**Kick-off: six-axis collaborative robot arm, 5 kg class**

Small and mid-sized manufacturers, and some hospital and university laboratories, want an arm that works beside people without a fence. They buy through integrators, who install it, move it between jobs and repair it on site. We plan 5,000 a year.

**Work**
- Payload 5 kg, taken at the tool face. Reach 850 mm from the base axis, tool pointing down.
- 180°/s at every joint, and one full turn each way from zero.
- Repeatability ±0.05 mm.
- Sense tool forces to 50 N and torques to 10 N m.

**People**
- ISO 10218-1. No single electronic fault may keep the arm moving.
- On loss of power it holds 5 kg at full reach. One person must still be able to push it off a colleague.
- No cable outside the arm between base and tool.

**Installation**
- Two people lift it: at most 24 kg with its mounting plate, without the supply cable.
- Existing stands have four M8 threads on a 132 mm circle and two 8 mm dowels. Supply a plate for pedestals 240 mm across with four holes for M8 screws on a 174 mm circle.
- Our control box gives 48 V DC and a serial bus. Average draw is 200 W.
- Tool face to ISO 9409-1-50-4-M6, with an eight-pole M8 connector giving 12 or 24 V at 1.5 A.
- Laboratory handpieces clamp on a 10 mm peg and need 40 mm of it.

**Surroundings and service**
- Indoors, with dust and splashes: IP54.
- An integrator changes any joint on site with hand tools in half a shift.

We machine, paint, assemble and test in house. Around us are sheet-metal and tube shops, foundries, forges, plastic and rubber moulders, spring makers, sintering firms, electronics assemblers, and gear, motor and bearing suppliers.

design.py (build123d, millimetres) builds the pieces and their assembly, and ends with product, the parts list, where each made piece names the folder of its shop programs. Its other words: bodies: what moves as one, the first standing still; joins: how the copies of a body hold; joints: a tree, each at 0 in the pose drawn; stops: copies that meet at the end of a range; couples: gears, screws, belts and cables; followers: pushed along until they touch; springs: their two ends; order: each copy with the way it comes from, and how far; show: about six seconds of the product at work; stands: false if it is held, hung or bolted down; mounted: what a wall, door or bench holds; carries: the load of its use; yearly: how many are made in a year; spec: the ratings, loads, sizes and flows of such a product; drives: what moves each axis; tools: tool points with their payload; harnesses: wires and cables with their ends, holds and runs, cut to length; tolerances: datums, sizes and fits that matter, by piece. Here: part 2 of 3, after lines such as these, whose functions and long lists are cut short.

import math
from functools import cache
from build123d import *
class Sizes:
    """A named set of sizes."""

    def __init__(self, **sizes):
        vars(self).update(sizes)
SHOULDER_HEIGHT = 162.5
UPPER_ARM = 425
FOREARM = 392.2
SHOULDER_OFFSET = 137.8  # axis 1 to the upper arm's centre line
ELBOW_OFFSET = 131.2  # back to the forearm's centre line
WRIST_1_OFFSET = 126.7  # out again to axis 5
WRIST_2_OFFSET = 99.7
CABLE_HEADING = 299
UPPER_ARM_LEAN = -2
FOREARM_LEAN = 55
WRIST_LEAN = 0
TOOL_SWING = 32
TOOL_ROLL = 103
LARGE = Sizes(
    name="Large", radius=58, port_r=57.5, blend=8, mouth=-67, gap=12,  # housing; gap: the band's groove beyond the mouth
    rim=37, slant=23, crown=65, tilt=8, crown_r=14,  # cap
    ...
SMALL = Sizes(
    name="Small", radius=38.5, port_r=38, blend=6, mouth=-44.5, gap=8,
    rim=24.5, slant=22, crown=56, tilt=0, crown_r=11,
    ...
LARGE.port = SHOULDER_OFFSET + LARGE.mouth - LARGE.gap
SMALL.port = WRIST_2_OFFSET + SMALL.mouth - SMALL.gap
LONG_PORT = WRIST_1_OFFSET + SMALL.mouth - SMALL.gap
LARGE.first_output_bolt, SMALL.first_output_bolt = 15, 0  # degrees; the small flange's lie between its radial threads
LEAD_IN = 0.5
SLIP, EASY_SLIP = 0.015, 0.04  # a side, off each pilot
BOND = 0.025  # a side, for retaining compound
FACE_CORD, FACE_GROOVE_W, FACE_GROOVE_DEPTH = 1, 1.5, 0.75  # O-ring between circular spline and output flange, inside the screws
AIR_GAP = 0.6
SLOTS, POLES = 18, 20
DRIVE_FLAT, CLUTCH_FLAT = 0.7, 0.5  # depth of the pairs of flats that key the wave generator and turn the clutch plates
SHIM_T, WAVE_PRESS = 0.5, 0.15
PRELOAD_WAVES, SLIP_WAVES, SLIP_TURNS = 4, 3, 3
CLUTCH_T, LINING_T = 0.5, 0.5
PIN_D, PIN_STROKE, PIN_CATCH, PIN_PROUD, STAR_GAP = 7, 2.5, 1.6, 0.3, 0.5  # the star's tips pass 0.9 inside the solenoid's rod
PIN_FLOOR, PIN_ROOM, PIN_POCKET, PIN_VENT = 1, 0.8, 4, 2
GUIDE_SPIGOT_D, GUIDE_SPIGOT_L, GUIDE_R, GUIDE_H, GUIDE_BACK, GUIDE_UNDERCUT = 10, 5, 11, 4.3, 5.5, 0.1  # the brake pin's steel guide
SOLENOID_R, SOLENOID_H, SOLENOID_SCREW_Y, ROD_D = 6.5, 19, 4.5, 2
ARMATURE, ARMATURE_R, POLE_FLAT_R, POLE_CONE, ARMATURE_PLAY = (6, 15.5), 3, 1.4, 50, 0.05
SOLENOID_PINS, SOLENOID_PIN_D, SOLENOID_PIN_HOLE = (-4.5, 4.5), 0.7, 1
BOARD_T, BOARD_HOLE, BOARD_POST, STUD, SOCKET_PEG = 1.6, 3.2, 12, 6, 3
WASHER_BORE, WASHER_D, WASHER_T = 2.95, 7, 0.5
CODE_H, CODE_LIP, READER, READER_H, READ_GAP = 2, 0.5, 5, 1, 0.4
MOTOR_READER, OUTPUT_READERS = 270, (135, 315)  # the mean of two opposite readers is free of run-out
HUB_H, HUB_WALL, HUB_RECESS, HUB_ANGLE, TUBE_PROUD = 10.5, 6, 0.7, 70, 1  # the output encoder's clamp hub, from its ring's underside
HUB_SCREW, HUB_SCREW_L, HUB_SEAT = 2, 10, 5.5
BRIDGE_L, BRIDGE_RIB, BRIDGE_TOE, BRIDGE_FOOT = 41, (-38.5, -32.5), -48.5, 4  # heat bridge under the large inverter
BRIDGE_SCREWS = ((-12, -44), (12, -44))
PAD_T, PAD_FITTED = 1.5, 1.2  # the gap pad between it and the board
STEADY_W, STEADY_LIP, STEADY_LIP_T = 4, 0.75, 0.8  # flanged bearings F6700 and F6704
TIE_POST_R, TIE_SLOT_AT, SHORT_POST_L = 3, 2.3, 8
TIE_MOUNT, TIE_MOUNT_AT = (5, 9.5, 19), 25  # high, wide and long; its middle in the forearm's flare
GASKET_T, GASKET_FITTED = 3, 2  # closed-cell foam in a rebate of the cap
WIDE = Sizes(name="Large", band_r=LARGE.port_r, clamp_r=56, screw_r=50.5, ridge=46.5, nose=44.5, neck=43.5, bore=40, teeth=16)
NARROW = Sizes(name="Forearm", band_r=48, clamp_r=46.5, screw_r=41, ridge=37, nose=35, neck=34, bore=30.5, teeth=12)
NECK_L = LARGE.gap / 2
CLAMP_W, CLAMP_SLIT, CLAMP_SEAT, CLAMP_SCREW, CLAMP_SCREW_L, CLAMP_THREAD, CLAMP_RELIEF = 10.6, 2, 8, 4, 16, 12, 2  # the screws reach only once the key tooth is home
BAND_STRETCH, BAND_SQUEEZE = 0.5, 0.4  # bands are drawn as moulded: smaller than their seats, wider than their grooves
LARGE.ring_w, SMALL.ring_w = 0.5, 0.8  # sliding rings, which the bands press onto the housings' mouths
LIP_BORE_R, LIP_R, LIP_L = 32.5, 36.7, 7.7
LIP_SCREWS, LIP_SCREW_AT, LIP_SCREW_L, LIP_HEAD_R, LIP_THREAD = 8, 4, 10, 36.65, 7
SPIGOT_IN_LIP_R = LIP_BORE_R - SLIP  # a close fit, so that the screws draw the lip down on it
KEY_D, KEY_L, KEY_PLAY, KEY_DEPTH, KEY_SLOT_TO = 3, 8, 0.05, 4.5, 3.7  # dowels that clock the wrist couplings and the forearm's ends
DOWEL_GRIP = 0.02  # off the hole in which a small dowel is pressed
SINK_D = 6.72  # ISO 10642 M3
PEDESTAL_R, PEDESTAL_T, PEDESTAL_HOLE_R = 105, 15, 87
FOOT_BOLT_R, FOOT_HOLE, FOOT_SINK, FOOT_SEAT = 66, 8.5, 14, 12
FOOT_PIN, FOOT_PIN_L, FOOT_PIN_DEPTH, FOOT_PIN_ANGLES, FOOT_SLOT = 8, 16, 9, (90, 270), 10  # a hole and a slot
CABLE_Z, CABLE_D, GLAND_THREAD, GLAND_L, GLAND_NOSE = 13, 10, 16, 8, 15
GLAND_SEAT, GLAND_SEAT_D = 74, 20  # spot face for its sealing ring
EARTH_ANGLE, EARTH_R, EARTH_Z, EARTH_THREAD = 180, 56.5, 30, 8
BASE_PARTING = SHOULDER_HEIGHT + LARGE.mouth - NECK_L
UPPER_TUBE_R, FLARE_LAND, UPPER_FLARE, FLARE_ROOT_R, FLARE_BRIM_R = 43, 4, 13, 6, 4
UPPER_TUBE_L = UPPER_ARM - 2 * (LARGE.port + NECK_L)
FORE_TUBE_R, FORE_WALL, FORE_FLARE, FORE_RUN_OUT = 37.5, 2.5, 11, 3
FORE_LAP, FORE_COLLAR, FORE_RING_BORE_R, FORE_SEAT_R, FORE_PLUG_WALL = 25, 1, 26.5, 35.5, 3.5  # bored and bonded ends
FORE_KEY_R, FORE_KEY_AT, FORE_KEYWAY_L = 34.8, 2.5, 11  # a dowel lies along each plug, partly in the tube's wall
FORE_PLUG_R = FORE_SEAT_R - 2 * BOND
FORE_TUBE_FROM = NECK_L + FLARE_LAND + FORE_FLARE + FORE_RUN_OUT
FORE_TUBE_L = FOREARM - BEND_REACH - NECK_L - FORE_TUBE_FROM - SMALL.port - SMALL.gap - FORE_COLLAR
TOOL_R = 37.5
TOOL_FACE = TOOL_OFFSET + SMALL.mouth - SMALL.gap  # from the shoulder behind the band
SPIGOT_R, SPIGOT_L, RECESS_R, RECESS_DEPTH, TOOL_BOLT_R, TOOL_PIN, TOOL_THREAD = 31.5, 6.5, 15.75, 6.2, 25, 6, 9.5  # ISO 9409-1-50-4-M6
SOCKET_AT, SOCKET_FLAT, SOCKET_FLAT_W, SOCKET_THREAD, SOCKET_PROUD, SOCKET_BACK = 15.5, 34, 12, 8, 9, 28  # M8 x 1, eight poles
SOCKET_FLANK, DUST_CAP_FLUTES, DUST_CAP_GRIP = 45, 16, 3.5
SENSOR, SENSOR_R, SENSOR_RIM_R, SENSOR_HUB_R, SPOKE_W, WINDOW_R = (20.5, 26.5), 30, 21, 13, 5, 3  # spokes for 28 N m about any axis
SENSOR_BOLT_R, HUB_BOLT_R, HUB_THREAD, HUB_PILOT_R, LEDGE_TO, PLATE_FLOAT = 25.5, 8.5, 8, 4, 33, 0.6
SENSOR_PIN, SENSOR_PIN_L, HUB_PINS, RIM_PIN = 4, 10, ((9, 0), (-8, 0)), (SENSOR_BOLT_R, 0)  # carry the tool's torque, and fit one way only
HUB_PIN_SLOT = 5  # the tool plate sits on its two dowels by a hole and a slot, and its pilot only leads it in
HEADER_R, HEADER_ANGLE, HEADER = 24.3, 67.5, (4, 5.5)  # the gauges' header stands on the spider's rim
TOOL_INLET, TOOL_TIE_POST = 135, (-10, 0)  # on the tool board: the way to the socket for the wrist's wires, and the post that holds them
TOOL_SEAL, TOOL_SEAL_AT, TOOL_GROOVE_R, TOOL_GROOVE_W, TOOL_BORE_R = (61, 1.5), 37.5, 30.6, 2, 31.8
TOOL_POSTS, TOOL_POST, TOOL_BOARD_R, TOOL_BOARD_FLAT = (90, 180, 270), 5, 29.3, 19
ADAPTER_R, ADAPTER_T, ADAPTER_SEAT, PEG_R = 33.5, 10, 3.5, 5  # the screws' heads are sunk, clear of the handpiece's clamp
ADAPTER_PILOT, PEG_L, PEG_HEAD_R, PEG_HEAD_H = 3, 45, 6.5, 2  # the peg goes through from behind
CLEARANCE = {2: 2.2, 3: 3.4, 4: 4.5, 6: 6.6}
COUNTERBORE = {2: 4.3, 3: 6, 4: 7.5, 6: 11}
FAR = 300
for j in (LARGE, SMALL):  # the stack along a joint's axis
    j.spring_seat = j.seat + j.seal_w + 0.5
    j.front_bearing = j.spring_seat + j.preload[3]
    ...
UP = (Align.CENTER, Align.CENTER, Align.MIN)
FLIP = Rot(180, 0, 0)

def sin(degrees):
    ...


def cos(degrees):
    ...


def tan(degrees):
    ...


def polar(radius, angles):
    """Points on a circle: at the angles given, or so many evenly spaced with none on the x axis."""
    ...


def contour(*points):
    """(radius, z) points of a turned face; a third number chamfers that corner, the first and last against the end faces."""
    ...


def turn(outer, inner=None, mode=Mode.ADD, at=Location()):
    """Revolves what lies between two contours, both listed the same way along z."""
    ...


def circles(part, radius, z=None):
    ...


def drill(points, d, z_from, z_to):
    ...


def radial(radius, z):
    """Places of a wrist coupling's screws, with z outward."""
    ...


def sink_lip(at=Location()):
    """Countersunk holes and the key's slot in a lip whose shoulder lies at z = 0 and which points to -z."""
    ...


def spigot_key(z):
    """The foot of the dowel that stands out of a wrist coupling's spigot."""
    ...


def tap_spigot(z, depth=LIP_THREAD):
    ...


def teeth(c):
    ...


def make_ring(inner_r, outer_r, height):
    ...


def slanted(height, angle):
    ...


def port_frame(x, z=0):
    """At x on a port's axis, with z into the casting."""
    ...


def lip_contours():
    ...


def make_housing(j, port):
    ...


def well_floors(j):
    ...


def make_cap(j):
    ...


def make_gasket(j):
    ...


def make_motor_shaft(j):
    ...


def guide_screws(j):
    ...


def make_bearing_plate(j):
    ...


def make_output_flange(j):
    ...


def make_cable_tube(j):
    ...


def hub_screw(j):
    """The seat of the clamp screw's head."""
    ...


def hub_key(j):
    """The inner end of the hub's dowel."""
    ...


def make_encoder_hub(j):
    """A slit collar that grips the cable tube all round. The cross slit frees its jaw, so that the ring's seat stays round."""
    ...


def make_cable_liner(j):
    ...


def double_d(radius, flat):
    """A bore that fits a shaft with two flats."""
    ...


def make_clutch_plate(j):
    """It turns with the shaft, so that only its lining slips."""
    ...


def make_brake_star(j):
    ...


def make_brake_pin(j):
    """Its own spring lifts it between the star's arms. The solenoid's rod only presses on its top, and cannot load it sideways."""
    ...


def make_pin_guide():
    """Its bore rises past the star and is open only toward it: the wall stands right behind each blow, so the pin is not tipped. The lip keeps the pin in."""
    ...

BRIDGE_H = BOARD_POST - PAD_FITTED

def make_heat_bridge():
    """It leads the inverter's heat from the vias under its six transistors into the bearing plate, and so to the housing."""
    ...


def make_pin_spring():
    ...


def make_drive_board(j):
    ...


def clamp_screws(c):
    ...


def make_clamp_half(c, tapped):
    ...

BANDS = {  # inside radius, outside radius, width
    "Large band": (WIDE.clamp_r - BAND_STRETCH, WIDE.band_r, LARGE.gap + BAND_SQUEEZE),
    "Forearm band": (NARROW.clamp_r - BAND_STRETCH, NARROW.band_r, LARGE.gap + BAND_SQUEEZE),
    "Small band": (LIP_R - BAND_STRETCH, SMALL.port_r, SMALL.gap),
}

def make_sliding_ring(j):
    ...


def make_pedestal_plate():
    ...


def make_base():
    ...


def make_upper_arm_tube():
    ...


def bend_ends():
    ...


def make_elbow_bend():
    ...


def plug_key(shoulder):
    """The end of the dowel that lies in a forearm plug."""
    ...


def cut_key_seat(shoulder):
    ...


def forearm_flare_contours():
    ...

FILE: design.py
def make_forearm_flare():
    with BuildPart() as flare:
        turn(*forearm_flare_contours())
        fillet(circles(flare, FORE_TUBE_R, FORE_TUBE_FROM - FORE_RUN_OUT), FLARE_ROOT_R)
        fillet(circles(flare, NARROW.band_r, NECK_L + FLARE_LAND), FLARE_BRIM_R)
        add(teeth(NARROW))
        cut_key_seat(FORE_TUBE_FROM)
    return flare.part


def forearm_seat_contour():
    return contour((FORE_SEAT_R, 0, -0.3), (FORE_SEAT_R, FORE_LAP + 1), (FORE_TUBE_R - FORE_WALL, FORE_LAP + 1))


def make_forearm_tube():
    """Its two keyways lie in line, and set wrist 1 parallel to the elbow."""
    seat = forearm_seat_contour()
    with BuildPart() as tube:
        turn([(FORE_TUBE_R, 0), (FORE_TUBE_R, FORE_TUBE_L)], seat + [(r, FORE_TUBE_L - z) for r, z in reversed(seat)])
        for start in (0, FORE_TUBE_L - FORE_KEYWAY_L):
            drill([(FORE_KEY_R + KEY_PLAY, 0)], KEY_D, start, start + FORE_KEYWAY_L)
    return tube.part


def forearm_ring_contours():
    back, bore_r = SMALL.gap + FORE_COLLAR, FORE_SEAT_R - FORE_PLUG_WALL
    outer = contour((SPIGOT_IN_LIP_R, 0, LEAD_IN), (SPIGOT_IN_LIP_R, SMALL.gap), (FORE_TUBE_R, SMALL.gap), (FORE_TUBE_R, back), (FORE_PLUG_R, back), (FORE_PLUG_R, back + FORE_LAP, 1))
    return outer, contour((FORE_RING_BORE_R, 0, -LEAD_IN), (FORE_RING_BORE_R, back + 1, LEAD_IN), (bore_r, back + 1, 2), (bore_r, back + FORE_LAP))


def make_forearm_ring():
    with BuildPart() as ring:
        turn(*forearm_ring_contours())
        tap_spigot(LIP_SCREW_AT, LIP_BORE_R - FORE_RING_BORE_R + 1)
        cut_key_seat(SMALL.gap + FORE_COLLAR)
    return ring.part


# ---------------------------------------------------------------- tool flange


def tool_housing_contours():
    front = TOOL_FACE - SPIGOT_L
    outer, inner = lip_contours()
    return (outer + [(TOOL_R - 0.3, 0), (TOOL_R, 0.3), (TOOL_R, front - 2), (TOOL_R - 3, front)],
            inner + contour((SENSOR_R + 1, 0), (SENSOR_R, 0, LEAD_IN), (SENSOR_R, SENSOR[1]), (SENSOR_RIM_R, SENSOR[1]), (SENSOR_RIM_R, LEDGE_TO), (TOOL_BORE_R, LEDGE_TO), (TOOL_BORE_R, front, -LEAD_IN))[1:])


def make_tool_housing():
    with BuildPart() as housing:
        turn(*tool_housing_contours())
        sink_lip()
        drill(polar(SENSOR_BOLT_R, 4), 3, SENSOR[1], LEDGE_TO)
        drill([RIM_PIN], SENSOR_PIN, SENSOR[1], LEDGE_TO)
        drill(polar(SENSOR_BOLT_R, TOOL_POSTS), CLEARANCE[3], SENSOR[1], LEDGE_TO)  # room for the standoffs' studs
        with BuildSketch(Plane.YZ.offset(SOCKET_FLAT)) as recess, Locations((0, SOCKET_AT)):
            Rectangle(2 * TOOL_R, SOCKET_FLAT_W)
        extrude(recess.sketch, amount=5, taper=-SOCKET_FLANK, mode=Mode.SUBTRACT)
        with Locations(Plane.YZ.offset(SOCKET_FLAT)), Locations((0, SOCKET_AT)):
            Cylinder(SOCKET_THREAD / 2, 14, mode=Mode.SUBTRACT)
    return housing.part


def sensor_windows():
    with BuildSketch() as windows:
        Circle(SENSOR_RIM_R)
        Circle(SENSOR_HUB_R, mode=Mode.SUBTRACT)
        for turned in (0, 90):
            Rectangle(2 * SENSOR_R, SPOKE_W, rotation=turned, mode=Mode.SUBTRACT)
        fillet(windows.vertices(), WINDOW_R)
    return windows.sketch


def sensor_contours():
    return contour((SENSOR_R - EASY_SLIP, SENSOR[0], LEAD_IN), (SENSOR_R - EASY_SLIP, SENSOR[1], LEAD_IN)), [(HUB_PILOT_R, z) for z in SENSOR]


def make_sensor_spider():
    """All the tool's load passes through its four gauged spokes.."""
    with BuildPart() as spider:
        turn(*sensor_contours())
        extrude(sensor_windows(), amount=SENSOR[1], mode=Mode.SUBTRACT)
        drill(polar(SENSOR_BOLT_R, 4), CLEARANCE[3], *SENSOR)
        drill(polar(HUB_BOLT_R, 4), CLEARANCE[4], *SENSOR)
        drill(polar(SENSOR_BOLT_R, TOOL_POSTS), 3, *SENSOR)
        drill([*HUB_PINS, RIM_PIN], SENSOR_PIN - DOWEL_GRIP, *SENSOR)
    return spider.part


def tool_plate_contours():
    back, pilot, (low, high) = LEDGE_TO + PLATE_FLOAT, HUB_PILOT_R - EASY_SLIP, (TOOL_SEAL_AT + s * TOOL_GROOVE_W / 2 for s in (-1, 1))
    outer = contour((pilot, SENSOR[1] - 4, LEAD_IN), (pilot, SENSOR[1]), (SENSOR_HUB_R, SENSOR[1], 0.3), (SENSOR_HUB_R, back), (SPIGOT_R, back, LEAD_IN),
                    (SPIGOT_R, low), (TOOL_GROOVE_R, low), (TOOL_GROOVE_R, high), (SPIGOT_R, high), (SPIGOT_R, TOOL_FACE, LEAD_IN))
    return outer, contour((0, SENSOR[1] - 4), (0, TOOL_FACE - RECESS_DEPTH), (RECESS_R, TOOL_FACE - RECESS_DEPTH), (RECESS_R, TOOL_FACE, -LEAD_IN))


def make_tool_plate():
    with BuildPart() as plate:
        turn(*tool_plate_contours())
        drill(polar(TOOL_BOLT_R, 4), 6, TOOL_FACE, TOOL_FACE - TOOL_THREAD)
        drill([(TOOL_BOLT_R, 0)], TOOL_PIN, TOOL_FACE, TOOL_FACE - TOOL_THREAD)
        chamfer(circles(plate, TOOL_PIN / 2, TOOL_FACE), LEAD_IN)
        drill(polar(HUB_BOLT_R, 4), 4, SENSOR[1], SENSOR[1] + HUB_THREAD)
        (hole, slot), depth = HUB_PINS, SENSOR_PIN_L / 2 + 1
        drill([hole], SENSOR_PIN, SENSOR[1], SENSOR[1] + depth)
        with BuildSketch(Plane.XY.offset(SENSOR[1])), Locations(slot):
            SlotOverall(HUB_PIN_SLOT, SENSOR_PIN)
        extrude(amount=depth, mode=Mode.SUBTRACT)
    return plate.part


def adapter_contour():
    return contour((RECESS_R - SLIP, -ADAPTER_PILOT, LEAD_IN), (RECESS_R - SLIP, 0), (ADAPTER_R, 0, 0.3), (ADAPTER_R, ADAPTER_T, 0.3))


def make_tool_adapter():
    with BuildPart() as adapter:
        turn(adapter_contour())
        drill(polar(TOOL_BOLT_R, 4), CLEARANCE[6], 0, ADAPTER_T)
        drill(polar(TOOL_BOLT_R, 4), COUNTERBORE[6], ADAPTER_SEAT, ADAPTER_T)
        Hole(PEG_R)
    return adapter.part


def peg_contour():
    back = -ADAPTER_T - ADAPTER_PILOT
    return contour((PEG_HEAD_R, back - PEG_HEAD_H), (PEG_HEAD_R, back), (PEG_R - BOND, back), (PEG_R - BOND, PEG_L, LEAD_IN))


def make_tool_peg():
    with BuildPart() as peg:
        turn(peg_contour())
    return peg.part


def tool_board_holes():
    return [(x, y, BOARD_HOLE) for x, y in [*polar(SENSOR_BOLT_R, TOOL_POSTS), TOOL_TIE_POST]]


def make_tool_board():
    with BuildPart() as board:
        Cylinder(TOOL_BOARD_R, BOARD_T, align=UP)
        split(bisect_by=Plane.YZ.offset(TOOL_BOARD_FLAT), keep=Keep.BOTTOM)
        for x, y, d in tool_board_holes():
            drill([(x, y)], d, 0, BOARD_T)
    return board.part


# ---------------------------------------------------------------- bought parts


def raceway(j, radius):
    middle = j.seat - j.hat - j.ring / 2
    return [(radius, middle - 1.3), (radius + 1.3, middle), (radius, middle + 1.3)]


def make_gear_ring(j):
    low, top = j.seat - j.hat - j.ring, j.seat - j.hat
    with BuildPart() as ring:
        turn(contour((j.gear_r - SLIP, low, 0.3), (j.gear_r - SLIP, top)), [(j.race_r + 0.1, low), *raceway(j, j.race_r + 0.1), (j.race_r + 0.1, top)])
        drill(polar(j.gear_bolt_r, j.screws), j.screw + 0.5, low, top)
    return ring.part


def make_flexspline(j):
    low, bore, flange_r, groove_r = j.face + 1, j.pitch_r - 0.7, j.race_r - 2.5, (j.o_ring + j.cord) / 2
    with BuildPart() as hat:
        turn(contour((j.pitch_r, low), (j.pitch_r, j.seat - 1.3), (flange_r, j.seat - 1.3), (flange_r, j.seat - j.hat), (j.gear_r - SLIP, j.seat - j.hat), (j.gear_r - SLIP, j.seat, LEAD_IN)),
             [(bore, low), (bore, j.seat - 0.7), (flange_r, j.seat - 0.7), (flange_r, j.seat)])
        turn(*[[(groove_r + side * 0.7 * j.cord, z) for z in (j.seat - 0.8 * j.cord, j.seat)] for side in (1, -1)], Mode.SUBTRACT)
        drill(polar(j.gear_bolt_r, j.screws), j.screw + 0.5, j.seat - j.hat, j.seat)
    return hat.part


def make_circular_spline(j):
    step, top = j.seat - j.hat - j.ring, j.seat - j.hat - 0.5
    with BuildPart() as ring:
        turn(contour((j.spline_r - SLIP, j.face, LEAD_IN), (j.spline_r - SLIP, step), (j.race_r, step), *raceway(j, j.race_r), (j.race_r, top)),
             [(j.pitch_r + 0.2, j.face), (j.pitch_r + 0.2, step), (j.pitch_r + 1.5, step), (j.pitch_r + 1.5, top)])
        drill(polar(j.output_bolt_r, j.output_bolts), j.screw, j.face, j.face + 8)
    return ring.part


def make_wave_generator(j):
    low, top, rim = j.cam[0] - 3, j.cam[1] - 3, j.pitch_r - 0.9
    with BuildPart() as cam:
        turn([(rim, low), (rim, top), (j.journal_r + 2, top), (j.journal_r + 2, j.cam[1])], [(0.72 * rim, low), (0.72 * rim, j.cam[0]), (0, j.cam[0]), (0, j.cam[1])])
        extrude(double_d(j.end_r, DRIVE_FLAT - BOND), amount=-FAR, mode=Mode.SUBTRACT)
        turn([(j.end_r - 1, j.cam[1] - 1.3), (j.end_r + 0.3, j.cam[1])], mode=Mode.SUBTRACT)
    return cam.part


def make_stator(j):
    with BuildPart() as stack:
        turn(contour((j.stator_r, j.stack[0], 0.3), (j.stator_r, j.stack[1])), [(j.air_r, z) for z in j.stack])
        with PolarLocations(j.air_r, SLOTS, start_angle=180 / SLOTS):
            Box(2.4, 1.2, FAR, mode=Mode.SUBTRACT)
    return stack.part


def make_windings(j):
    outer, inner, edge = j.stator_r - j.stator_rim, j.air_r + 1.3, 0.3 * j.winding
    with BuildPart() as windings:
        for root, tip in ((j.stack[0], j.stack[0] - j.winding), (j.stack[1], j.stack[1] + j.winding)):
            turn(contour((outer, root), (outer, tip, edge)), contour((inner, root), (inner, tip, -edge)))
            with Locations((0, 0, tip)), PolarLocations((outer + inner) / 2, SLOTS, start_angle=180 / SLOTS):
                Box(outer - inner + 2, 1, 1.5 * j.winding, mode=Mode.SUBTRACT)
    return windings.part


def make_rotor(j):
    outer = j.air_r - AIR_GAP
    with BuildPart() as rotor:
        turn([(outer, z) for z in j.rotor], contour((j.rotor_r, j.rotor[0]), (j.rotor_r, j.rotor[1], -0.3)))
        with PolarLocations(outer, POLES):
            Box(outer - j.rotor_r, 0.5, FAR, mode=Mode.SUBTRACT)
    return rotor.part


def make_bearing_ring(bore_r, outer_r, width, outer):
    section, middle = outer_r - bore_r, width / 2
    split_r = bore_r + 0.32 * section + 0.04 * outer
    race = [(split_r, 0), (split_r, middle - 1.2), (split_r + section / 4, middle - 0.8), (split_r + section / 4, middle + 0.8), (split_r, middle + 1.2), (split_r, width)]
    with BuildPart() as ring:
        if outer:
            turn(contour((outer_r, 0, 0.3), (outer_r, width, 0.3)), race)
        else:
            turn(race, contour((bore_r, 0, -0.3), (bore_r, width, -0.3)))
    return ring.part


def make_motor_bearing_ring(j, outer):
    return make_bearing_ring(j.journal_r, j.bearing_r, j.bearing_w, outer)


def make_steady_ring(j, outer):
    with BuildPart() as ring:
        add(make_bearing_ring(j.tube_r, j.steady_r, STEADY_W, outer))
        if outer:
            add(make_ring(j.steady_r - 0.5, j.steady_r + STEADY_LIP, STEADY_LIP_T))
    return ring.part


def make_lip_seal(lip, outer_r, width):
    with BuildPart() as seal:
        turn(contour((outer_r, 0), (outer_r, width, 0.3)), [(outer_r - 0.9, 0), (outer_r - 0.9, width - 1), (lip + 1.2, width - 1), (lip + 0.8, 0.4), (lip, 0.6), (lip + 0.6, width)])
    return seal.part


def make_shaft_seal(j):
    return make_lip_seal(j.track_r, j.seal_r, j.seal_w)


def make_nose_seal(j):
    """It keeps the gear's grease out of the gap between motor shaft and cable tube."""
    return make_lip_seal(j.nose_r, j.nose_seal_r, j.seal_w)


def make_o_ring(bore, cord):
    with BuildPart() as ring:
        Torus((bore + cord) / 2, cord / 2)
    return ring.part


def make_wave_washer(inner_d, outer_d, t, height, waves, turns=1):
    rise = (height + 2 * WAVE_PRESS - t / 2) / turns
    wave = (rise - t / 2) / 2
    edges = [Edge.make_spline([(d / 2 * cos(a), d / 2 * sin(a), wave * (1 + sin(waves * a)) - WAVE_PRESS) for a in range(0, 360, 15)], periodic=True) for d in (inner_d, outer_d)]
    strip = Face.make_surface_from_curves(*edges)
    with BuildPart() as washer:
        for k in range(turns):
            extrude(Pos(0, 0, k * rise) * Rot(0, 0, k * 180 / waves) * strip, amount=t, dir=(0, 0, 1))
    return washer.part


def make_circlip(c):
    inner, across = c.groove / 2, (c.gap + c.wide) / 2
    down = math.sqrt((inner + c.lug - c.hole) ** 2 - across**2)
    with BuildPart() as ring:
        with BuildSketch():
            with Locations((0, 0.2 * c.back)):
                Circle(inner + 0.8 * c.back)
            with Locations((-across, -0.6 * inner), (across, -0.6 * inner)):
                Rectangle(c.wide, inner + c.lug, align=(Align.CENTER, Align.MAX))
            Circle(inner + c.lug, mode=Mode.INTERSECT)
            Circle(inner, mode=Mode.SUBTRACT)
            Rectangle(c.gap, inner + 2 * c.lug, align=(Align.CENTER, Align.MAX), mode=Mode.SUBTRACT)
            with Locations((-across, -down), (across, -down)):
                Circle(c.hole / 2, mode=Mode.SUBTRACT)
        extrude(amount=c.t)
    return ring.part


def armature_contour(play=0, stroke=0):
    """From the conical pole to the top of the can."""
    (low, top), rod = ARMATURE, ROD_D / 2
    cone = low + (ARMATURE_R - POLE_FLAT_R) / tan(POLE_CONE / 2)
    return [(r + play, z) for r, z in ((rod, low), (POLE_FLAT_R, low), (ARMATURE_R, cone), (ARMATURE_R, top + stroke), (rod, top + stroke), (rod, SOLENOID_H))]

def make_solenoid():
    with BuildPart() as can:
        turn(contour((SOLENOID_R, 0), (SOLENOID_R, SOLENOID_H, LEAD_IN)), [(ROD_D / 2 + ARMATURE_PLAY, 0), *armature_contour(ARMATURE_PLAY, PIN_STROKE)])
        drill([(0, -SOLENOID_SCREW_Y), (0, SOLENOID_SCREW_Y)], 2, 0, 4)
        with Locations(*[Pos(x, 0) * FLIP for x in SOLENOID_PINS]):
            Cylinder(SOLENOID_PIN_D / 2, BOARD_T + 1.4, align=UP)
    return can.part


PIN_TOP = PIN_PROUD - BOARD_POST - BOARD_T  # from the solenoid's foot, switched on


def make_plunger():
    """It has no spring of its own: the brake pin's spring lifts it. Its tail then stands out, for releasing the brake by hand."""
    with BuildPart() as plunger:
        turn(contour((ROD_D / 2, PIN_TOP, 0.4), *armature_contour()))
    return plunger.part


def make_code_ring(j):
    """Its lip lies on the shaft's end, and sets the reader's gap."""
    floor = CODE_H - CODE_LIP
    with BuildPart() as ring:
        turn([(j.code_r, 0), (j.code_r, CODE_H)], contour((j.end_r, 0, -0.25), (j.end_r, floor), (j.shaft_bore_r, floor), (j.shaft_bore_r, CODE_H)))
    return ring.part


def make_output_code_ring(j):
    with BuildPart() as ring:
        turn([(j.code_r, 0), (j.code_r, CODE_H)], contour((j.code_bore_r, 0), (j.code_bore_r, CODE_H, -0.3)))
    return ring.part


PAD_W = BRIDGE_RIB[1] - BRIDGE_RIB[0]


def make_gap_pad():
    with BuildPart() as pad:
        Box(BRIDGE_L, PAD_W, PAD_T, align=UP)
    return pad.part


def make_dowel(d, length):
    with BuildPart() as dowel:
        turn(contour((d / 2, 0, d / 10), (d / 2, length, d / 10)))
    return dowel.part


def make_reader():
    with BuildPart() as chip:
        Box(READER, READER, READER_H, align=UP)
    return chip.part


def standoff_floor(length):
    return max(length - STUD, 1.5)


def make_standoff(length):
    with BuildPart() as post:
        with BuildSketch():
            RegularPolygon(2.75, 6, major_radius=False)
        extrude(amount=length)
        turn(contour((1.5, -STUD, 0.3), (1.5, 0)))
        drill([(0, 0)], 3, length, standoff_floor(length))
    return post.part


def make_tie_post(length):
    with BuildPart() as post:
        turn(contour((1.5, -STUD, 0.3), (1.5, 0), (TIE_POST_R, 0), (TIE_POST_R, length, LEAD_IN)))
        with Locations((0, 0, length - TIE_SLOT_AT)):
            Box(8, 3, 1.6, mode=Mode.SUBTRACT)
    return post.part


def make_tie_mount():
    with BuildPart() as mount:
        Box(*TIE_MOUNT, align=(Align.MIN, Align.CENTER, Align.CENTER))
        with Locations((NARROW.bore, 0)):
            Cylinder(NARROW.bore, FAR, mode=Mode.INTERSECT)
        with Locations((TIE_MOUNT[0] - 2, 0)):
            Box(1.6, FAR, 3, mode=Mode.SUBTRACT)
    return mount.part


def make_screw(kind, d, length):
    head_r, key = {"cap": {2: (1.9, 1.5), 3: (2.75, 2.5), 4: (3.5, 3), 6: (5, 5), 8: (6.5, 6)}.get(d), "button": (2.85, 2), "sunk": (SINK_D / 2, 2)}[kind]
    head = {"cap": [(d / 2, 0), (head_r, 0), (head_r, d, 0.1 * d)], "button": [(d / 2, 0), (head_r, 0), (head_r, 0.3), (2.3, 1.1), (1.4, 1.65)], "sunk": [(d / 2, d / 2 - head_r), (head_r, 0)]}[kind]
    with BuildPart() as screw:
        turn(contour((d / 2, -length, 0.1 * d), *head))
        with BuildSketch(Plane.XY.offset(head[-1][1])):
            RegularPolygon(key / 2, 6, major_radius=False)
        extrude(amount=-0.6 * key, mode=Mode.SUBTRACT)
    return screw.part


def make_nut(d, across, height):
    with BuildPart() as nut:
        with BuildSketch():
            RegularPolygon(across / 2, 6, major_radius=False)
        extrude(amount=height)
        turn([(across / 2, 0), (0.6 * across, 0.1 * d), (0.6 * across, height - 0.1 * d), (across / 2, height)], [(d / 2, 0), (d / 2, height)], Mode.INTERSECT)
    return nut.part


def make_gauge_foil():
    header = Rot(0, 0, HEADER_ANGLE) * Pos(HEADER_R, 0)
    with BuildPart() as foil:
        with BuildSketch():
            Circle(SENSOR_RIM_R + 1)
            Circle(SENSOR_RIM_R - 1, mode=Mode.SUBTRACT)
            for turned in (0, 90):
                Rectangle(2 * SENSOR_RIM_R, SPOKE_W - 1, rotation=turned)
            Circle(SENSOR_HUB_R - 0.5, mode=Mode.SUBTRACT)
            with Locations(header):
                Rectangle(HEADER[0] + 2, HEADER[1] + 1)
        extrude(amount=0.3)
        with Locations(header):
            Box(*HEADER, TOOL_POST, align=UP)
    return foil.part


def make_tool_socket():
    thread_r, back = SOCKET_THREAD / 2, SOCKET_BACK - SOCKET_FLAT
    with BuildPart() as socket:
        turn([(3, back), (3, back + 2), (thread_r, back + 2), (thread_r, SOCKET_PROUD)])
        with BuildSketch():
            RegularPolygon(5, 6, major_radius=False)
        extrude(amount=2.5)
        drill([(0, 0)], 6.2, 4, SOCKET_PROUD)
        with Locations(*[(x, y, 4) for x, y in [(0, 0), *polar(2, 7)]]):
            Cylinder(0.3, 5, align=UP)
    return socket.part


def make_dust_cap():
    with BuildPart() as cap:
        Cylinder(4.9, 8, align=UP)
        fillet(cap.edges().sort_by(Axis.Z)[-1], 2)
        drill(polar(4.9, DUST_CAP_FLUTES), 0.7, 0, DUST_CAP_GRIP)
        drill([(0, 0)], SOCKET_THREAD, 0, 6.5)
    return cap.part


def make_cable_gland():
    with BuildPart() as gland:
        turn([(GLAND_THREAD / 2, -GLAND_L), (GLAND_THREAD / 2, 0), (9, 0), (9, 3), (8, 4), (7, GLAND_NOSE)], [(CABLE_D / 2, -GLAND_L), (CABLE_D / 2, GLAND_NOSE)])
    return gland.part


# ---------------------------------------------------------------- where everything stands

X, Z = Vector(1, 0, 0), Vector(0, 0, 1)


def leaning(angle):
    return Vector(0, -sin(angle), cos(angle))


def frame(origin, x, z):
    return Location(Plane(origin, x_dir=x, z_dir=z))


def point(at, *xyz):
    return [round(v, 3) for v in (at * Pos(*xyz)).position]


def way(at, *xyz):
    return [round(v, 6) for v in (at * Pos(*xyz)).position - at.position]


upper, fore, wrist = leaning(UPPER_ARM_LEAN), leaning(FOREARM_LEAN), leaning(WRIST_LEAN)
pointing = -X * cos(TOOL_SWING) + leaning(WRIST_LEAN + 90) * sin(TOOL_SWING)
waist = Z * (PEDESTAL_T + SHOULDER_HEIGHT)
shoulder = waist - X * SHOULDER_OFFSET
elbow = shoulder + upper * UPPER_ARM
wrist_1 = elbow + X * ELBOW_OFFSET + fore * FOREARM
wrist_2 = wrist_1 - X * WRIST_1_OFFSET
wrist_3 = wrist_2 - wrist * WRIST_2_OFFSET
BASE = Pos(0, 0, PEDESTAL_T) * Rot(0, 0, CABLE_HEADING)

LINKS = ["foot", "shoulder link", "upper arm", "forearm", "wrist link 1", "wrist link 2", "tool flange"]


def joint(name, size, origin, axis, port, key, case, output, angle, sense):
    """at: the housing's frame; out: the output's, its key tooth along x. case, output: their links."""
    return Sizes(name=name, size=size, at=frame(origin, port, axis), out=frame(origin, key, axis), case=LINKS[case], output=LINKS[output], angle=angle, sense=sense)


JOINTS = [
    joint("base", LARGE, waist, Z, -X, way(BASE, 1, 0, 0), 1, 0, 270 - CABLE_HEADING, 1),
    joint("shoulder", LARGE, shoulder, -X, upper, Z, 2, 1, -90 - UPPER_ARM_LEAN, 1),
    joint("elbow", LARGE, elbow, -X, -upper, fore, 2, 3, UPPER_ARM_LEAN - FOREARM_LEAN, 1),
    joint("wrist 1", SMALL, wrist_1, X, -fore, wrist, 3, 4, FOREARM_LEAN - WRIST_LEAN + 90, -1),
    joint("wrist 2", SMALL, wrist_2, wrist, X, -pointing, 4, 5, -TOOL_SWING, -1),
    joint("wrist 3", SMALL, wrist_3, -pointing, wrist, wrist * cos(TOOL_ROLL) + wrist.cross(pointing) * sin(TOOL_ROLL), 5, 6, -TOOL_ROLL, -1),
]
UPPER_TUBE = JOINTS[1].at * port_frame(LARGE.port + NECK_L) * FLIP
BEND = JOINTS[2].out * Pos(0, 0, LARGE.mouth - NECK_L) * FLIP
FLARE = BEND * bend_ends()[1][1] * FLIP
FORE_TIE = FLARE * Rot(0, 0, 180) * Pos(-NARROW.bore, 0, TIE_MOUNT_AT)
TOOL = JOINTS[5].out * Pos(0, 0, SMALL.mouth - SMALL.gap) * FLIP
TOOL_BOARD = TOOL * Pos(0, 0, SENSOR[0] - TOOL_POST) * FLIP
SOCKET = TOOL * Pos(SOCKET_FLAT, 0, SOCKET_AT) * Rot(0, 90, 0)

places, bodies, joins, order, screws = {}, {link: [] for link in LINKS}, [], [], {}


def put(piece, body, *where):
    """Adds copies of a piece to a body and gives their names."""
    known = places.setdefault(piece, [])
    names = [f"{piece}-{len(known) + k + 1}" for k in range(len(where))]
    known += where
    bodies.setdefault(body, []).extend(names)
    return names


def step(copies, at, side, travel):
    """They come along the z of that frame, from the side given."""
    return {"put": copies, "from": way(at, 0, 0, side), "travel": travel}


def join(first, second, how):
    joins.extend([copy, second[0], how] for copy in first)


def group(name, first, *steps):
    order.append({"group": name, "steps": [{"put": first}, *steps]})
    return ["@" + name]


def screw_in(kind, d, length, body, *where, travel=60):
    """Cap and countersunk screws go in with threadlocker: M2 at 0.25 N m, M3 at 1.3, M4 at 3, M6 at 8, M8 at 20, unless their step gives a torque."""
    name = f"{dict(cap='Cap', button='Button', sunk='Countersunk')[kind]} screw M{d}x{length}"
    screws[name] = (kind, d, length)
    return step(put(name, body, *where), where[0], 1, travel)


def on_washers(length, body, seats):
    """Button screws at 0.4 N m with captive nylon washers, which keep them from turning and seal the holes in the caps."""
    for seat in seats:
        screw, washer = screw_in("button", 3, length, body, seat * Pos(0, 0, WASHER_T))["put"], put("Nylon washer M3", body, seat)
        join(washer, screw, "press")
        yield step(group(f"{screw[0]} with washer", screw, step(washer, seat, -1, 15)), seat, 1, 60)


def circle(at, radius, angles, z, turned=Location()):
    return [at * Pos(x, y, z) * turned for x, y in polar(radius, angles)]


def press_key(spigot, body, at):
    key = put("Key dowel", body, at)
    join(key, spigot, "press")
    return step(key, at, 1, 20)


def lay_key(plug, body, at):
    key = put("Key dowel", body, at)
    join(key, plug, "glue")
    return step(key, at * Rot(0, 90, 0), 1, 20)


def build_joint(unit, housing_name):
    """One servo joint, put together and run in on the bench."""
    j, at, out, case, output = unit.size, unit.at, unit.out, unit.case, unit.output
    spinning, clear = f"{unit.name} rotor", j.crown - j.mouth

    def add_at(piece, body, *heights, on=at):
        return put(f"{j.name} {piece}", body, *[on * Pos(0, 0, z) for z in heights or [0]])

    def from_cap(copies):
        return step(copies, at, 1, clear)

    def from_output(copies):
        return step(copies, at, -1, clear)

    # Motor. The spring under the front bearing presses harder than the gear ever pulls: 120 N in the large joints, 40 N in the small
    housing, shaft, plate = put(housing_name, case, at), add_at("motor shaft", spinning), add_at("bearing plate", case)
    stator, windings, rotor = add_at("stator", case), add_at("windings", case), add_at("rotor", spinning)
    seal, spring = add_at("shaft seal", case, j.seat), add_at("bearing spring", case, j.spring_seat)
    inner, outer = (add_at(f"bearing {ring} ring", body, j.front_bearing, j.plate[0]) for ring, body in (("inner", spinning), ("outer", case)))
    join(stator, housing, "glue"), join(rotor, shaft, "glue"), join(inner, shaft, "press"), join(seal, housing, "press")
    armature = group(f"{unit.name} armature", shaft, from_output(rotor), from_output([inner[0], outer[0]]), from_cap([inner[1], outer[1]]))
    steps = [from_cap(stator + windings), from_cap(spring), from_cap(armature), from_output(seal), from_cap(plate),
             screw_in("cap", j.screw, j.plate_screw, case, *circle(at, j.boss_r, j.bosses, j.plate[2] - j.screw - 0.2), travel=clear)]

    # Brake: the pin on its spring, and the star, which slips dry between two lined plates under a soft wave spring
    star_top, unit.pin_seat = j.star + j.star_t, at * Pos(-j.pin_r, 0, j.pin_seat)
    pin_spring, pin = put("Brake pin spring", case, unit.pin_seat), put(f"{j.name} brake pin", f"{unit.name} brake pin", unit.pin_seat * Pos(0, 0, PIN_ROOM + j.pin_l))
    star, linings = add_at("brake star", f"{unit.name} star", j.star), add_at("friction washer", spinning, j.star - LINING_T, star_top)
    clutch = []
    for backing, lining, side in zip(add_at("clutch plate", spinning, j.brake, star_top + LINING_T), linings, (1, -1)):
        join([lining], [backing], "glue")
        clutch.append(group(f"{backing} with lining", [backing], step([lining], at, side, 10)))
    slip_spring, shim = add_at("brake spring", spinning, j.brake_spring), add_at("shim", spinning, j.brake_clip - SHIM_T)
    clips, motor_code = add_at("circlip", spinning, j.brake_clip, j.cam[0] - j.clip.t), add_at("motor encoder ring", spinning, j.motor_code)
    guide = put("Brake pin guide", case, at * Pos(-j.pin_r, 0, j.plate[2]))
    steps += [from_cap(copies) for copies in (clutch[0], star, clutch[1], slip_spring, shim, clips[:1], pin_spring, pin, guide)]
    steps.append(screw_in("cap", 3, 10, case, *[at * Pos(x, y, j.plate[2] + GUIDE_H) for x, y in guide_screws(j)]))

    # Gear and output. The wave generator is pressed home with the shaft's far end on an anvil, which spares the bearings; its flats and circlip are a safeguard
    cam, hat, spline = add_at("wave generator", spinning), add_at("flexspline", case), add_at("circular spline", output, on=out)
    gear = hat + add_at("cross roller ring", case) + spline + cam
    clocked = at * Rot(0, 0, HUB_ANGLE)
    flange, tube = add_at("output flange", output, on=out), add_at("cable tube", output, on=clocked)
    nose_seal = put(f"{j.name} nose seal", output, out * Pos(0, 0, j.face) * FLIP)
    face_ring = add_at("output O ring", output, j.face - FACE_GROOVE_DEPTH / 2)
    join(cam, shaft, "press"), join(motor_code, shaft, "glue"), join(tube, flange, "glue"), join(nose_seal, flange, "press")
    steps += [from_output(add_at("O ring", case, j.seat - 0.4 * j.cord)), from_output(gear), from_output(clips[1:]),
              screw_in("cap", j.screw, j.gear_screw, case, *circle(at, j.gear_bolt_r, j.screws, j.seat - j.hat - j.ring, FLIP)), from_cap(motor_code),
              from_output(group(f"{unit.name} output", flange, from_cap(nose_seal), from_cap(face_ring), from_output(tube))),
              screw_in("cap", j.screw, j.output_screw, output, *circle(out, j.output_bolt_r, j.output_bolts, j.face - j.flange + j.sunk, FLIP))]  # class 12.9; M4 at 4.5 N m

    # The large inverter's heat leaves by vias, a gap pad and a bridge, which lies in heat paste; at rated torque its transistors run 20 K over the bearing plate
    if j is LARGE:
        on_plate = at * Pos(0, 0, j.plate[2])
        bridge, pad = put("Heat bridge", case, on_plate), put("Thermal gap pad", case, on_plate * Pos(0, sum(BRIDGE_RIB) / 2, BRIDGE_H - (PAD_T - PAD_FITTED) / 2))
        join(pad, bridge, "glue")
        steps += [from_cap(bridge), screw_in("cap", 3, 10, case, *[on_plate * Pos(x, y, BRIDGE_FOOT) for x, y in BRIDGE_SCREWS]), from_cap(pad)]

    # Board with the brake solenoid and the encoder readers. Its bearing centres it on the cable tube before the standoffs are tightened, and then steadies the tube
    top = j.board + BOARD_T
    foot = at * Pos(-j.pin_r, 0, top)
    board = add_at("drive board", case, j.board)
    readers = put("Encoder reader", case, *circle(at, j.reader_r, [MOTOR_READER], j.board, FLIP), *circle(at, j.reader_r, OUTPUT_READERS, top))
    steady = [add_at(f"steady bearing {ring} ring", body, j.board - STEADY_LIP_T)[0] for ring, body in (("outer", case), ("inner", output))]
    solenoid, plunger = put("Brake solenoid", case, foot), put("Solenoid plunger", f"{unit.name} plunger", foot)
    liners = put(f"{j.name} cable liner", output, out * Pos(0, 0, j.tube[1]), out * Pos(0, 0, j.tube[0]) * FLIP)
    tie_posts = put(f"{j.name} tie post", case, at * Pos(*j.tie_post, top)) + put("Short tie post", case, at * Pos(*j.notch_post, top))
    tie_nuts = put("Nut M3", case, *[at * Pos(*post, j.board) * FLIP for post in (j.tie_post, j.notch_post)])
    join(readers + solenoid, board, "solder"), join(steady[:1], board, "glue"), join(liners, tube, "snap")
    electronics = group(f"{unit.name} electronics", board, from_output(readers[:1]), from_cap(readers[1:]), from_cap(solenoid + plunger),
                        screw_in("cap", 2, 5, case, *circle(foot, SOLENOID_SCREW_Y, (90, 270), -BOARD_T, FLIP)), from_output(steady), from_cap(tie_posts), from_output(tie_nuts))
    cap_posts = [put(f"Standoff M3x{length}", case, *circle(at, j.post_r, [angle], top))[0] for angle, length in j.posts.items()]
    steps += [from_cap(put(f"Standoff M3x{BOARD_POST}", case, *circle(at, j.post_r, j.posts, j.plate[2]))), from_cap(electronics), from_cap(cap_posts)]

    # Output encoder. Its hub comes off for a change of board, and its nose and dowel give it back its gap and, within 0.25 deg, its zero; calibration does the rest
    on_hub = clocked * Pos(0, 0, j.output_code)
    hub, output_code, key = add_at("encoder hub", output, on=on_hub), add_at("output encoder ring", output, on=on_hub), put("Hub dowel", output, on_hub * hub_key(j))
    join(output_code, hub, "glue"), join(key, hub, "press"), join(hub, tube, "clamp")
    steps += [from_cap(group(f"{unit.name} encoder", hub, step(key, on_hub * hub_key(j), 1, 15), from_output(output_code))),
              screw_in("cap", HUB_SCREW, HUB_SCREW_L, output, on_hub * hub_screw(j), travel=16), from_cap(liners[:1]), from_output(liners[1:])]
    if j is LARGE:
        steps.append(from_output(add_at("sliding ring", output, j.mouth)))
    else:
        steps.append(press_key(flange, output, out * spigot_key(j.face - j.flange + LIP_SCREW_AT)))
    unit.copy = Sizes(housing=housing[0], stator=stator[0], windings=windings[0], rotor=rotor[0], cam=cam[0], hat=hat[0], spline=spline[0], flange=flange[0], board=board[0],
                      solenoid=solenoid[0], plunger=plunger[0], pin=pin[0], pin_spring=pin_spring[0], star=star[0], washer=linings[1],
                      tie_post=tie_posts[0], notch_post=tie_posts[1])
    unit.solenoid = foot
    return group(f"{unit.name} joint", housing, *steps)


def clamp(c, at, body, ring_side, *flanges):
    """Two V halves and their screws draw a toothed coupling shut. ring_side: where a sliding ring lies beside the band, if any."""
    tapped, plain = put(f"{c.name} clamp tapped half", body, at * FLIP), put(f"{c.name} clamp plain half", body, at)
    for flange in flanges:
        join(tapped + plain, [flange], "clamp")
    across = at * Rot(-90, 0, 0)
    order.extend([step(tapped, across, -1, 100), step(plain, across, 1, 100), screw_in("cap", CLAMP_SCREW, CLAMP_SCREW_L, body, *[at * place for place in clamp_screws(c)])])
    order.append({"put": put(f"{c.name} band", body, at * Pos(0, 0, -NECK_L - (BAND_SQUEEZE + ring_side * LARGE.ring_w) / 2)), "in_place": "opened"})


def screw_lip(at, body):
    """Eight radial screws through a lip whose shoulder lies at that frame, then the band over them."""
    order.extend(screw_in("sunk", 3, LIP_SCREW_L, body, at * place, travel=12) for place in radial(LIP_HEAD_R, -LIP_SCREW_AT))
    order.append({"put": put("Small band", body, at * Pos(0, 0, SMALL.ring_w / 2) * FLIP), "in_place": "opened"})


def with_ring(name, unit, at, body):
    """A module with the sliding ring parked on its lip."""
    ring = put("Small sliding ring", body, at * Pos(0, 0, -SMALL.gap) * FLIP)
    return group(f"{name} with ring", unit, step(ring, at, -1, 20))


def build_tool_flange():
    body = LINKS[6]
    housing, spider, plate = (put(piece, body, TOOL) for piece in ("Tool housing", "Sensor spider", "Tool plate"))
    back = TOOL_BOARD * Pos(0, 0, -TOOL_POST)
    foil, board = put("Gauge foil", body, back), put("Tool board", body, TOOL_BOARD)
    post = TOOL_BOARD * Pos(*TOOL_TIE_POST, BOARD_T) * Rot(0, 0, TOOL_INLET)
    with_post = group("tool board", board, step(put("Short tie post", body, post), post, 1, 20), step(put("Nut M3", body, post * Pos(0, 0, -BOARD_T) * FLIP), post, -1, 20))
    pins = put("Sensor dowel", body, *[TOOL * Pos(x, y, SENSOR[1] - SENSOR_PIN_L / 2) for x, y in (*HUB_PINS, RIM_PIN)])
    join(pins, spider, "press"), join(foil, spider, "glue"), join(foil, board, "solder")  # only the header's upper half is soldered, and it unplugs from the foil
    sealed = group("tool plate", plate, step(put("Tool O ring", body, TOOL * Pos(0, 0, TOOL_SEAL_AT)), TOOL, -1, 30))
    return group(
        "tool", housing, step(group("sensor", spider, step(pins, TOOL, 1, 20), step(foil, back, 1, 20)), back, 1, 50),
        screw_in("cap", 3, 12, body, *circle(back, SENSOR_BOLT_R, 4, 0)), step(sealed, TOOL, 1, 40), screw_in("cap", 4, 12, body, *circle(back, HUB_BOLT_R, 4, 0)),
        step(put(f"Standoff M3x{TOOL_POST}", body, *circle(back, SENSOR_BOLT_R, TOOL_POSTS, 0)), back, 1, 50), step(with_post, back, 1, 50),
        *on_washers(5, body, circle(back, SENSOR_BOLT_R, TOOL_POSTS, TOOL_POST + BOARD_T)),
        step(put("Tool socket", body, SOCKET), SOCKET, 1, 20), step(put("Dust cap", body, SOCKET * Pos(0, 0, SOCKET_PROUD - 6.5)), SOCKET, 1, 20))


def build_arm():
    """From the base outward."""
    one, two, three, four, five, six = JOINTS
    units = [build_joint(unit, housing) for unit, housing in zip(JOINTS, ["Large housing"] * 3 + ["Small housing", "Long housing", "Small housing"])]
    tool = build_tool_flange()
    base, tube, bend = put("Base", LINKS[0], BASE), put("Upper arm tube", LINKS[2], UPPER_TUBE), put("Elbow bend", LINKS[3], BEND)
    lips = [four.at * port_frame(SMALL.port), five.at * port_frame(LONG_PORT), six.at * port_frame(SMALL.port), TOOL]
    flare, fore_tube = put("Forearm flare", LINKS[3], FLARE), put("Forearm tube", LINKS[3], FLARE * Pos(0, 0, FORE_TUBE_FROM))
    end_ring = put("Forearm ring", LINKS[3], lips[0] * FLIP)
    tie_mount = put("Tie mount", LINKS[3], FORE_TIE)
    join(flare + end_ring, fore_tube, "glue"), join(tie_mount, flare, "glue")
    elbow_end = group("forearm flare", flare, lay_key(flare, LINKS[3], FLARE * plug_key(FORE_TUBE_FROM)), step(tie_mount, FLARE, -1, 45))
    wrist_end = group("forearm ring", end_ring, press_key(end_ring, LINKS[3], lips[0] * FLIP * spigot_key(LIP_SCREW_AT)),
                      lay_key(end_ring, LINKS[3], lips[0] * FLIP * plug_key(SMALL.gap + FORE_COLLAR)))
    forearm = group("forearm", fore_tube, step(elbow_end, FLARE, -1, 40), step(wrist_end, FLARE, 1, 40))
    gland = BASE * Pos(GLAND_SEAT, 0, CABLE_Z) * Rot(0, 90, 0)
    foot = group("foot", base, step(put("Cable gland", LINKS[0], gland), gland, 1, 30),
                 screw_in("cap", 4, 8, LINKS[0], *circle(BASE, EARTH_R, [EARTH_ANGLE], EARTH_Z - 0.8, FLIP)))
    pedestal, dowels = put("Pedestal plate", LINKS[0], BASE * Pos(0, 0, -PEDESTAL_T)), put("Dowel", LINKS[0], *circle(BASE, FOOT_BOLT_R, FOOT_PIN_ANGLES, -FOOT_PIN_L / 2))
    join(dowels, pedestal, "press")  # m6 in H7 is only a light drive fit; the base shuts them in
    order.extend([{"put": pedestal}, step(dowels, BASE, 1, 20), step(foot, BASE, 1, 60),
                  screw_in("cap", 8, 25, LINKS[0], *circle(BASE, FOOT_BOLT_R, 4, FOOT_SEAT), travel=110)])
    port = port_frame(LARGE.port + NECK_L) * FLIP
    for module, c, at, link, ring_side, flanges in (
            (units[0], WIDE, BASE * Pos(0, 0, BASE_PARTING), 0, 1, (base[0], one.copy.flange)),
            (units[1], WIDE, one.at * port, 1, 1, (one.copy.housing, two.copy.flange)),
            (tube, WIDE, UPPER_TUBE, 2, 0, (two.copy.housing, tube[0])),
            (units[2], WIDE, UPPER_TUBE * Pos(0, 0, UPPER_TUBE_L), 2, 0, (tube[0], three.copy.housing)),
            (bend, WIDE, BEND, 3, -1, (three.copy.flange, bend[0])),
            (forearm, NARROW, FLARE, 3, 0, (bend[0], flare[0]))):
        order.append(step(module, at, 1, 100))
        clamp(c, at, LINKS[link], ring_side, *flanges)
    for module, name, at, link in zip([*units[3:], tool], ("wrist 1", "wrist 2", "wrist 3", "tool"), lips, LINKS[3:]):
        order.append(step(with_ring(name, module, at, link), at, 1, 60))
        screw_lip(at, link)
    for unit in JOINTS:
        j = unit.size
        seat = unit.at * slanted(j.rim + GASKET_FITTED / 2 / cos(j.slant), j.slant).offset(GASKET_FITTED / 2 - GASKET_T).location
        cap, gasket = put(f"{j.name} cap", unit.case, unit.at), put(f"{j.name} gasket", unit.case, seat)
        join(gasket, cap, "glue")
        lid = group(f"{unit.name} cap", cap, step(gasket, unit.at, -1, j.radius + 10))
        order.extend([step(lid, unit.at, 1, j.radius + 10), *on_washers(8, unit.case, [unit.at * floor for floor in well_floors(j)])])


def fit_adapter():
    body, face = LINKS[6], TOOL * Pos(0, 0, TOOL_FACE)
    disc, peg = put("Tool adapter", body, face), put("Tool peg", body, face * Pos(0, 0, ADAPTER_T))
    join(peg, disc, "glue")
    adapter = group("adapter", disc, step(peg, face, -1, 70))
    order.extend([step(adapter, face, 1, 70), screw_in("cap", 6, 12, body, *circle(face, TOOL_BOLT_R, 4, ADAPTER_SEAT), travel=70)])


build_arm()
fit_adapter()


def copies(piece, shape):
    return [place * shape for place in places[piece]]


def screw_copies(piece):
    return copies(piece, make_screw(*screws[piece]))


if __name__ == "__main__":
    assembly = Compound(children=[
        *copies("Pedestal plate", make_pedestal_plate()),  # Pedestal plate
        *copies("Base", make_base()),  # Base
        *copies("Upper arm tube", make_upper_arm_tube()),  # Upper arm tube
        *copies("Elbow bend", make_elbow_bend()),  # Elbow bend
        *copies("Forearm flare", make_forearm_flare()),  # Forearm flare
        *copies("Forearm tube", make_forearm_tube()),  # Forearm tube
        *copies("Forearm ring", make_forearm_ring()),  # Forearm ring
        *copies("Long housing", make_housing(SMALL, LONG_PORT)),  # Long housing
        *copies("Large housing", make_housing(LARGE, LARGE.port)),  # Large housing
        *copies("Large cap", make_cap(LARGE)),  # Large cap
        *copies("Large gasket", make_gasket(LARGE)),  # Large gasket
        *copies("Large motor shaft", make_motor_shaft(LARGE)),  # Large motor shaft
        *copies("Large bearing plate", make_bearing_plate(LARGE)),  # Large bearing plate
        *copies("Large output flange", make_output_flange(LARGE)),  # Large output flange
        *copies("Large cable tube", make_cable_tube(LARGE)),  # Large cable tube
        *copies("Large cable liner", make_cable_liner(LARGE)),  # Large cable liner
        *copies("Large brake star", make_brake_star(LARGE)),  # Large brake star
        *copies("Large brake pin", make_brake_pin(LARGE)),  # Large brake pin
        *copies("Large clutch plate", make_clutch_plate(LARGE)),  # Large clutch plate
        *copies("Large drive board", make_drive_board(LARGE)),  # Large drive board
        *copies("Large sliding ring", make_sliding_ring(LARGE)),  # Large sliding ring
        *copies("Large band", make_ring(*BANDS["Large band"])),  # Large band
        *copies("Large cross roller ring", make_gear_ring(LARGE)),  # Large cross roller ring
        *copies("Large flexspline", make_flexspline(LARGE)),  # Large flexspline
        *copies("Large circular spline", make_circular_spline(LARGE)),  # Large circular spline
        *copies("Large wave generator", make_wave_generator(LARGE)),  # Large wave generator
        *copies("Large stator", make_stator(LARGE)),  # Large stator
        *copies("Large windings", make_windings(LARGE)),  # Large windings
        *copies("Large rotor", make_rotor(LARGE)),  # Large rotor
        *copies("Large bearing inner ring", make_motor_bearing_ring(LARGE, outer=False)),  # Large bearing inner ring
        *copies("Large bearing outer ring", make_motor_bearing_ring(LARGE, outer=True)),  # Large bearing outer ring
        *copies("Large steady bearing inner ring", make_steady_ring(LARGE, outer=False)),  # Large steady bearing inner ring
        *copies("Large steady bearing outer ring", make_steady_ring(LARGE, outer=True)),  # Large steady bearing outer ring
        *copies("Large bearing spring", make_wave_washer(*LARGE.preload, PRELOAD_WAVES)),  # Large bearing spring
        *copies("Large brake spring", make_wave_washer(*LARGE.slip_spring, SLIP_WAVES, SLIP_TURNS)),  # Large brake spring
        *copies("Large friction washer", make_ring(LARGE.end_r + 0.2, LARGE.shim / 2, LINING_T)),  # Large friction washer
        *copies("Large shim", make_ring(LARGE.end_r + 0.05, LARGE.shim / 2, SHIM_T)),  # Large shim
        *copies("Large circlip", make_circlip(LARGE.clip)),  # Large circlip
        *copies("Large shaft seal", make_shaft_seal(LARGE)),  # Large shaft seal
        *copies("Large nose seal", make_nose_seal(LARGE)),  # Large nose seal
        *copies("Large tie post", make_tie_post(LARGE.tie_post_l)),  # Large tie post
        *copies("Large O ring", make_o_ring(LARGE.o_ring, LARGE.cord)),  # Large O ring

        *copies("Large motor encoder ring", make_code_ring(LARGE)),  # Large motor encoder ring
        *copies("Large output encoder ring", make_output_code_ring(LARGE)),  # Large output encoder ring
        *copies("Large encoder hub", make_encoder_hub(LARGE)),  # Large encoder hub
        *copies("Large output O ring", make_o_ring(LARGE.face_ring, FACE_CORD)),  # Large output O ring
        *copies("Small housing", make_housing(SMALL, SMALL.port)),  # Small housing
        *copies("Small cap", make_cap(SMALL)),  # Small cap
        *copies("Small gasket", make_gasket(SMALL)),  # Small gasket
        *copies("Small motor shaft", make_motor_shaft(SMALL)),  # Small motor shaft
        *copies("Small bearing plate", make_bearing_plate(SMALL)),  # Small bearing plate
        *copies("Small output flange", make_output_flange(SMALL)),  # Small output flange
        *copies("Small cable tube", make_cable_tube(SMALL)),  # Small cable tube
        *copies("Small cable liner", make_cable_liner(SMALL)),  # Small cable liner
        *copies("Small brake star", make_brake_star(SMALL)),  # Small brake star
        *copies("Small brake pin", make_brake_pin(SMALL)),  # Small brake pin
        *copies("Small clutch plate", make_clutch_plate(SMALL)),  # Small clutch plate
        *copies("Small drive board", make_drive_board(SMALL)),  # Small drive board
        *copies("Small sliding ring", make_sliding_ring(SMALL)),  # Small sliding ring
        *copies("Small band", make_ring(*BANDS["Small band"])),  # Small band
        *copies("Small cross roller ring", make_gear_ring(SMALL)),  # Small cross roller ring
        *copies("Small flexspline", make_flexspline(SMALL)),  # Small flexspline
        *copies("Small circular spline", make_circular_spline(SMALL)),  # Small circular spline
        *copies("Small wave generator", make_wave_generator(SMALL)),  # Small wave generator
        *copies("Small stator", make_stator(SMALL)),  # Small stator
        *copies("Small windings", make_windings(SMALL)),  # Small windings
        *copies("Small rotor", make_rotor(SMALL)),  # Small rotor
        *copies("Small bearing inner ring", make_motor_bearing_ring(SMALL, outer=False)),  # Small bearing inner ring
        *copies("Small bearing outer ring", make_motor_bearing_ring(SMALL, outer=True)),  # Small bearing outer ring
        *copies("Small steady bearing inner ring", make_steady_ring(SMALL, outer=False)),  # Small steady bearing inner ring
        *copies("Small steady bearing outer ring", make_steady_ring(SMALL, outer=True)),  # Small steady bearing outer ring
        *copies("Small bearing spring", make_wave_washer(*SMALL.preload, PRELOAD_WAVES)),  # Small bearing spring
        *copies("Small brake spring", make_wave_washer(*SMALL.slip_spring, SLIP_WAVES, SLIP_TURNS)),  # Small brake spring
        *copies("Small friction washer", make_ring(SMALL.end_r + 0.2, SMALL.shim / 2, LINING_T)),  # Small friction washer
        *copies("Small shim", make_ring(SMALL.end_r + 0.05, SMALL.shim / 2, SHIM_T)),  # Small shim
        *copies("Small circlip", make_circlip(SMALL.clip)),  # Small circlip
        *copies("Small shaft seal", make_shaft_seal(SMALL)),  # Small shaft seal
        *copies("Small nose seal", make_nose_seal(SMALL)),  # Small nose seal
        *copies("Small tie post", make_tie_post(SMALL.tie_post_l)),  # Small tie post
        *copies("Small O ring", make_o_ring(SMALL.o_ring, SMALL.cord)),  # Small O ring
        *copies("Small motor encoder ring", make_code_ring(SMALL)),  # Small motor encoder ring
        *copies("Small output encoder ring", make_output_code_ring(SMALL)),  # Small output encoder ring
        *copies("Small encoder hub", make_encoder_hub(SMALL)),  # Small encoder hub
        *copies("Small output O ring", make_o_ring(SMALL.face_ring, FACE_CORD)),  # Small output O ring
        *copies("Large clamp plain half", make_clamp_half(WIDE, tapped=False)),  # Large clamp plain half
        *copies("Large clamp tapped half", make_clamp_half(WIDE, tapped=True)),  # Large clamp tapped half
        *copies("Forearm clamp plain half", make_clamp_half(NARROW, tapped=False)),  # Forearm clamp plain half
        *copies("Forearm clamp tapped half", make_clamp_half(NARROW, tapped=True)),  # Forearm clamp tapped half
        *copies("Forearm band", make_ring(*BANDS["Forearm band"])),  # Forearm band
        *copies("Brake solenoid", make_solenoid()),  # Brake solenoid
        *copies("Solenoid plunger", make_plunger()),  # Solenoid plunger
        *copies("Brake pin guide", make_pin_guide()),  # Brake pin guide
        *copies("Brake pin spring", make_pin_spring()),  # Brake pin spring
        *copies("Heat bridge", make_heat_bridge()),  # Heat bridge
        *copies("Thermal gap pad", make_gap_pad()),  # Thermal gap pad
        *copies("Short tie post", make_tie_post(SHORT_POST_L)),  # Short tie post
        *copies("Tie mount", make_tie_mount()),  # Tie mount
        *copies("Encoder reader", make_reader()),  # Encoder reader
        *copies("Tool housing", make_tool_housing()),  # Tool housing
        *copies("Sensor spider", make_sensor_spider()),  # Sensor spider
        *copies("Tool plate", make_tool_plate()),  # Tool plate
        *copies("Tool adapter", make_tool_adapter()),  # Tool adapter
        *copies("Tool peg", make_tool_peg()),  # Tool peg
        *copies("Tool board", make_tool_board()),  # Tool board
        *copies("Gauge foil", make_gauge_foil()),  # Gauge foil
        *copies("Tool socket", make_tool_socket()),  # Tool socket
        *copies("Dust cap", make_dust_cap()),  # Dust cap
        *copies("Cable gland", make_cable_gland()),  # Cable gland
        *copies("Tool O ring", make_o_ring(*TOOL_SEAL)),  # Tool O ring
        *copies("Standoff M3x5", make_standoff(5)),  # Standoff M3x5
        *copies("Standoff M3x12", make_standoff(12)),  # Standoff M3x12
        *copies("Standoff M3x15", make_standoff(15)),  # Standoff M3x15
        *copies("Standoff M3x20", make_standoff(20)),  # Standoff M3x20
        *copies("Standoff M3x25", make_standoff(25)),  # Standoff M3x25
        *copies("Dowel", make_dowel(FOOT_PIN, FOOT_PIN_L)),  # Dowel
        *copies("Sensor dowel", make_dowel(SENSOR_PIN, SENSOR_PIN_L)),  # Sensor dowel
        *copies("Key dowel", make_dowel(KEY_D, KEY_L)),  # Key dowel
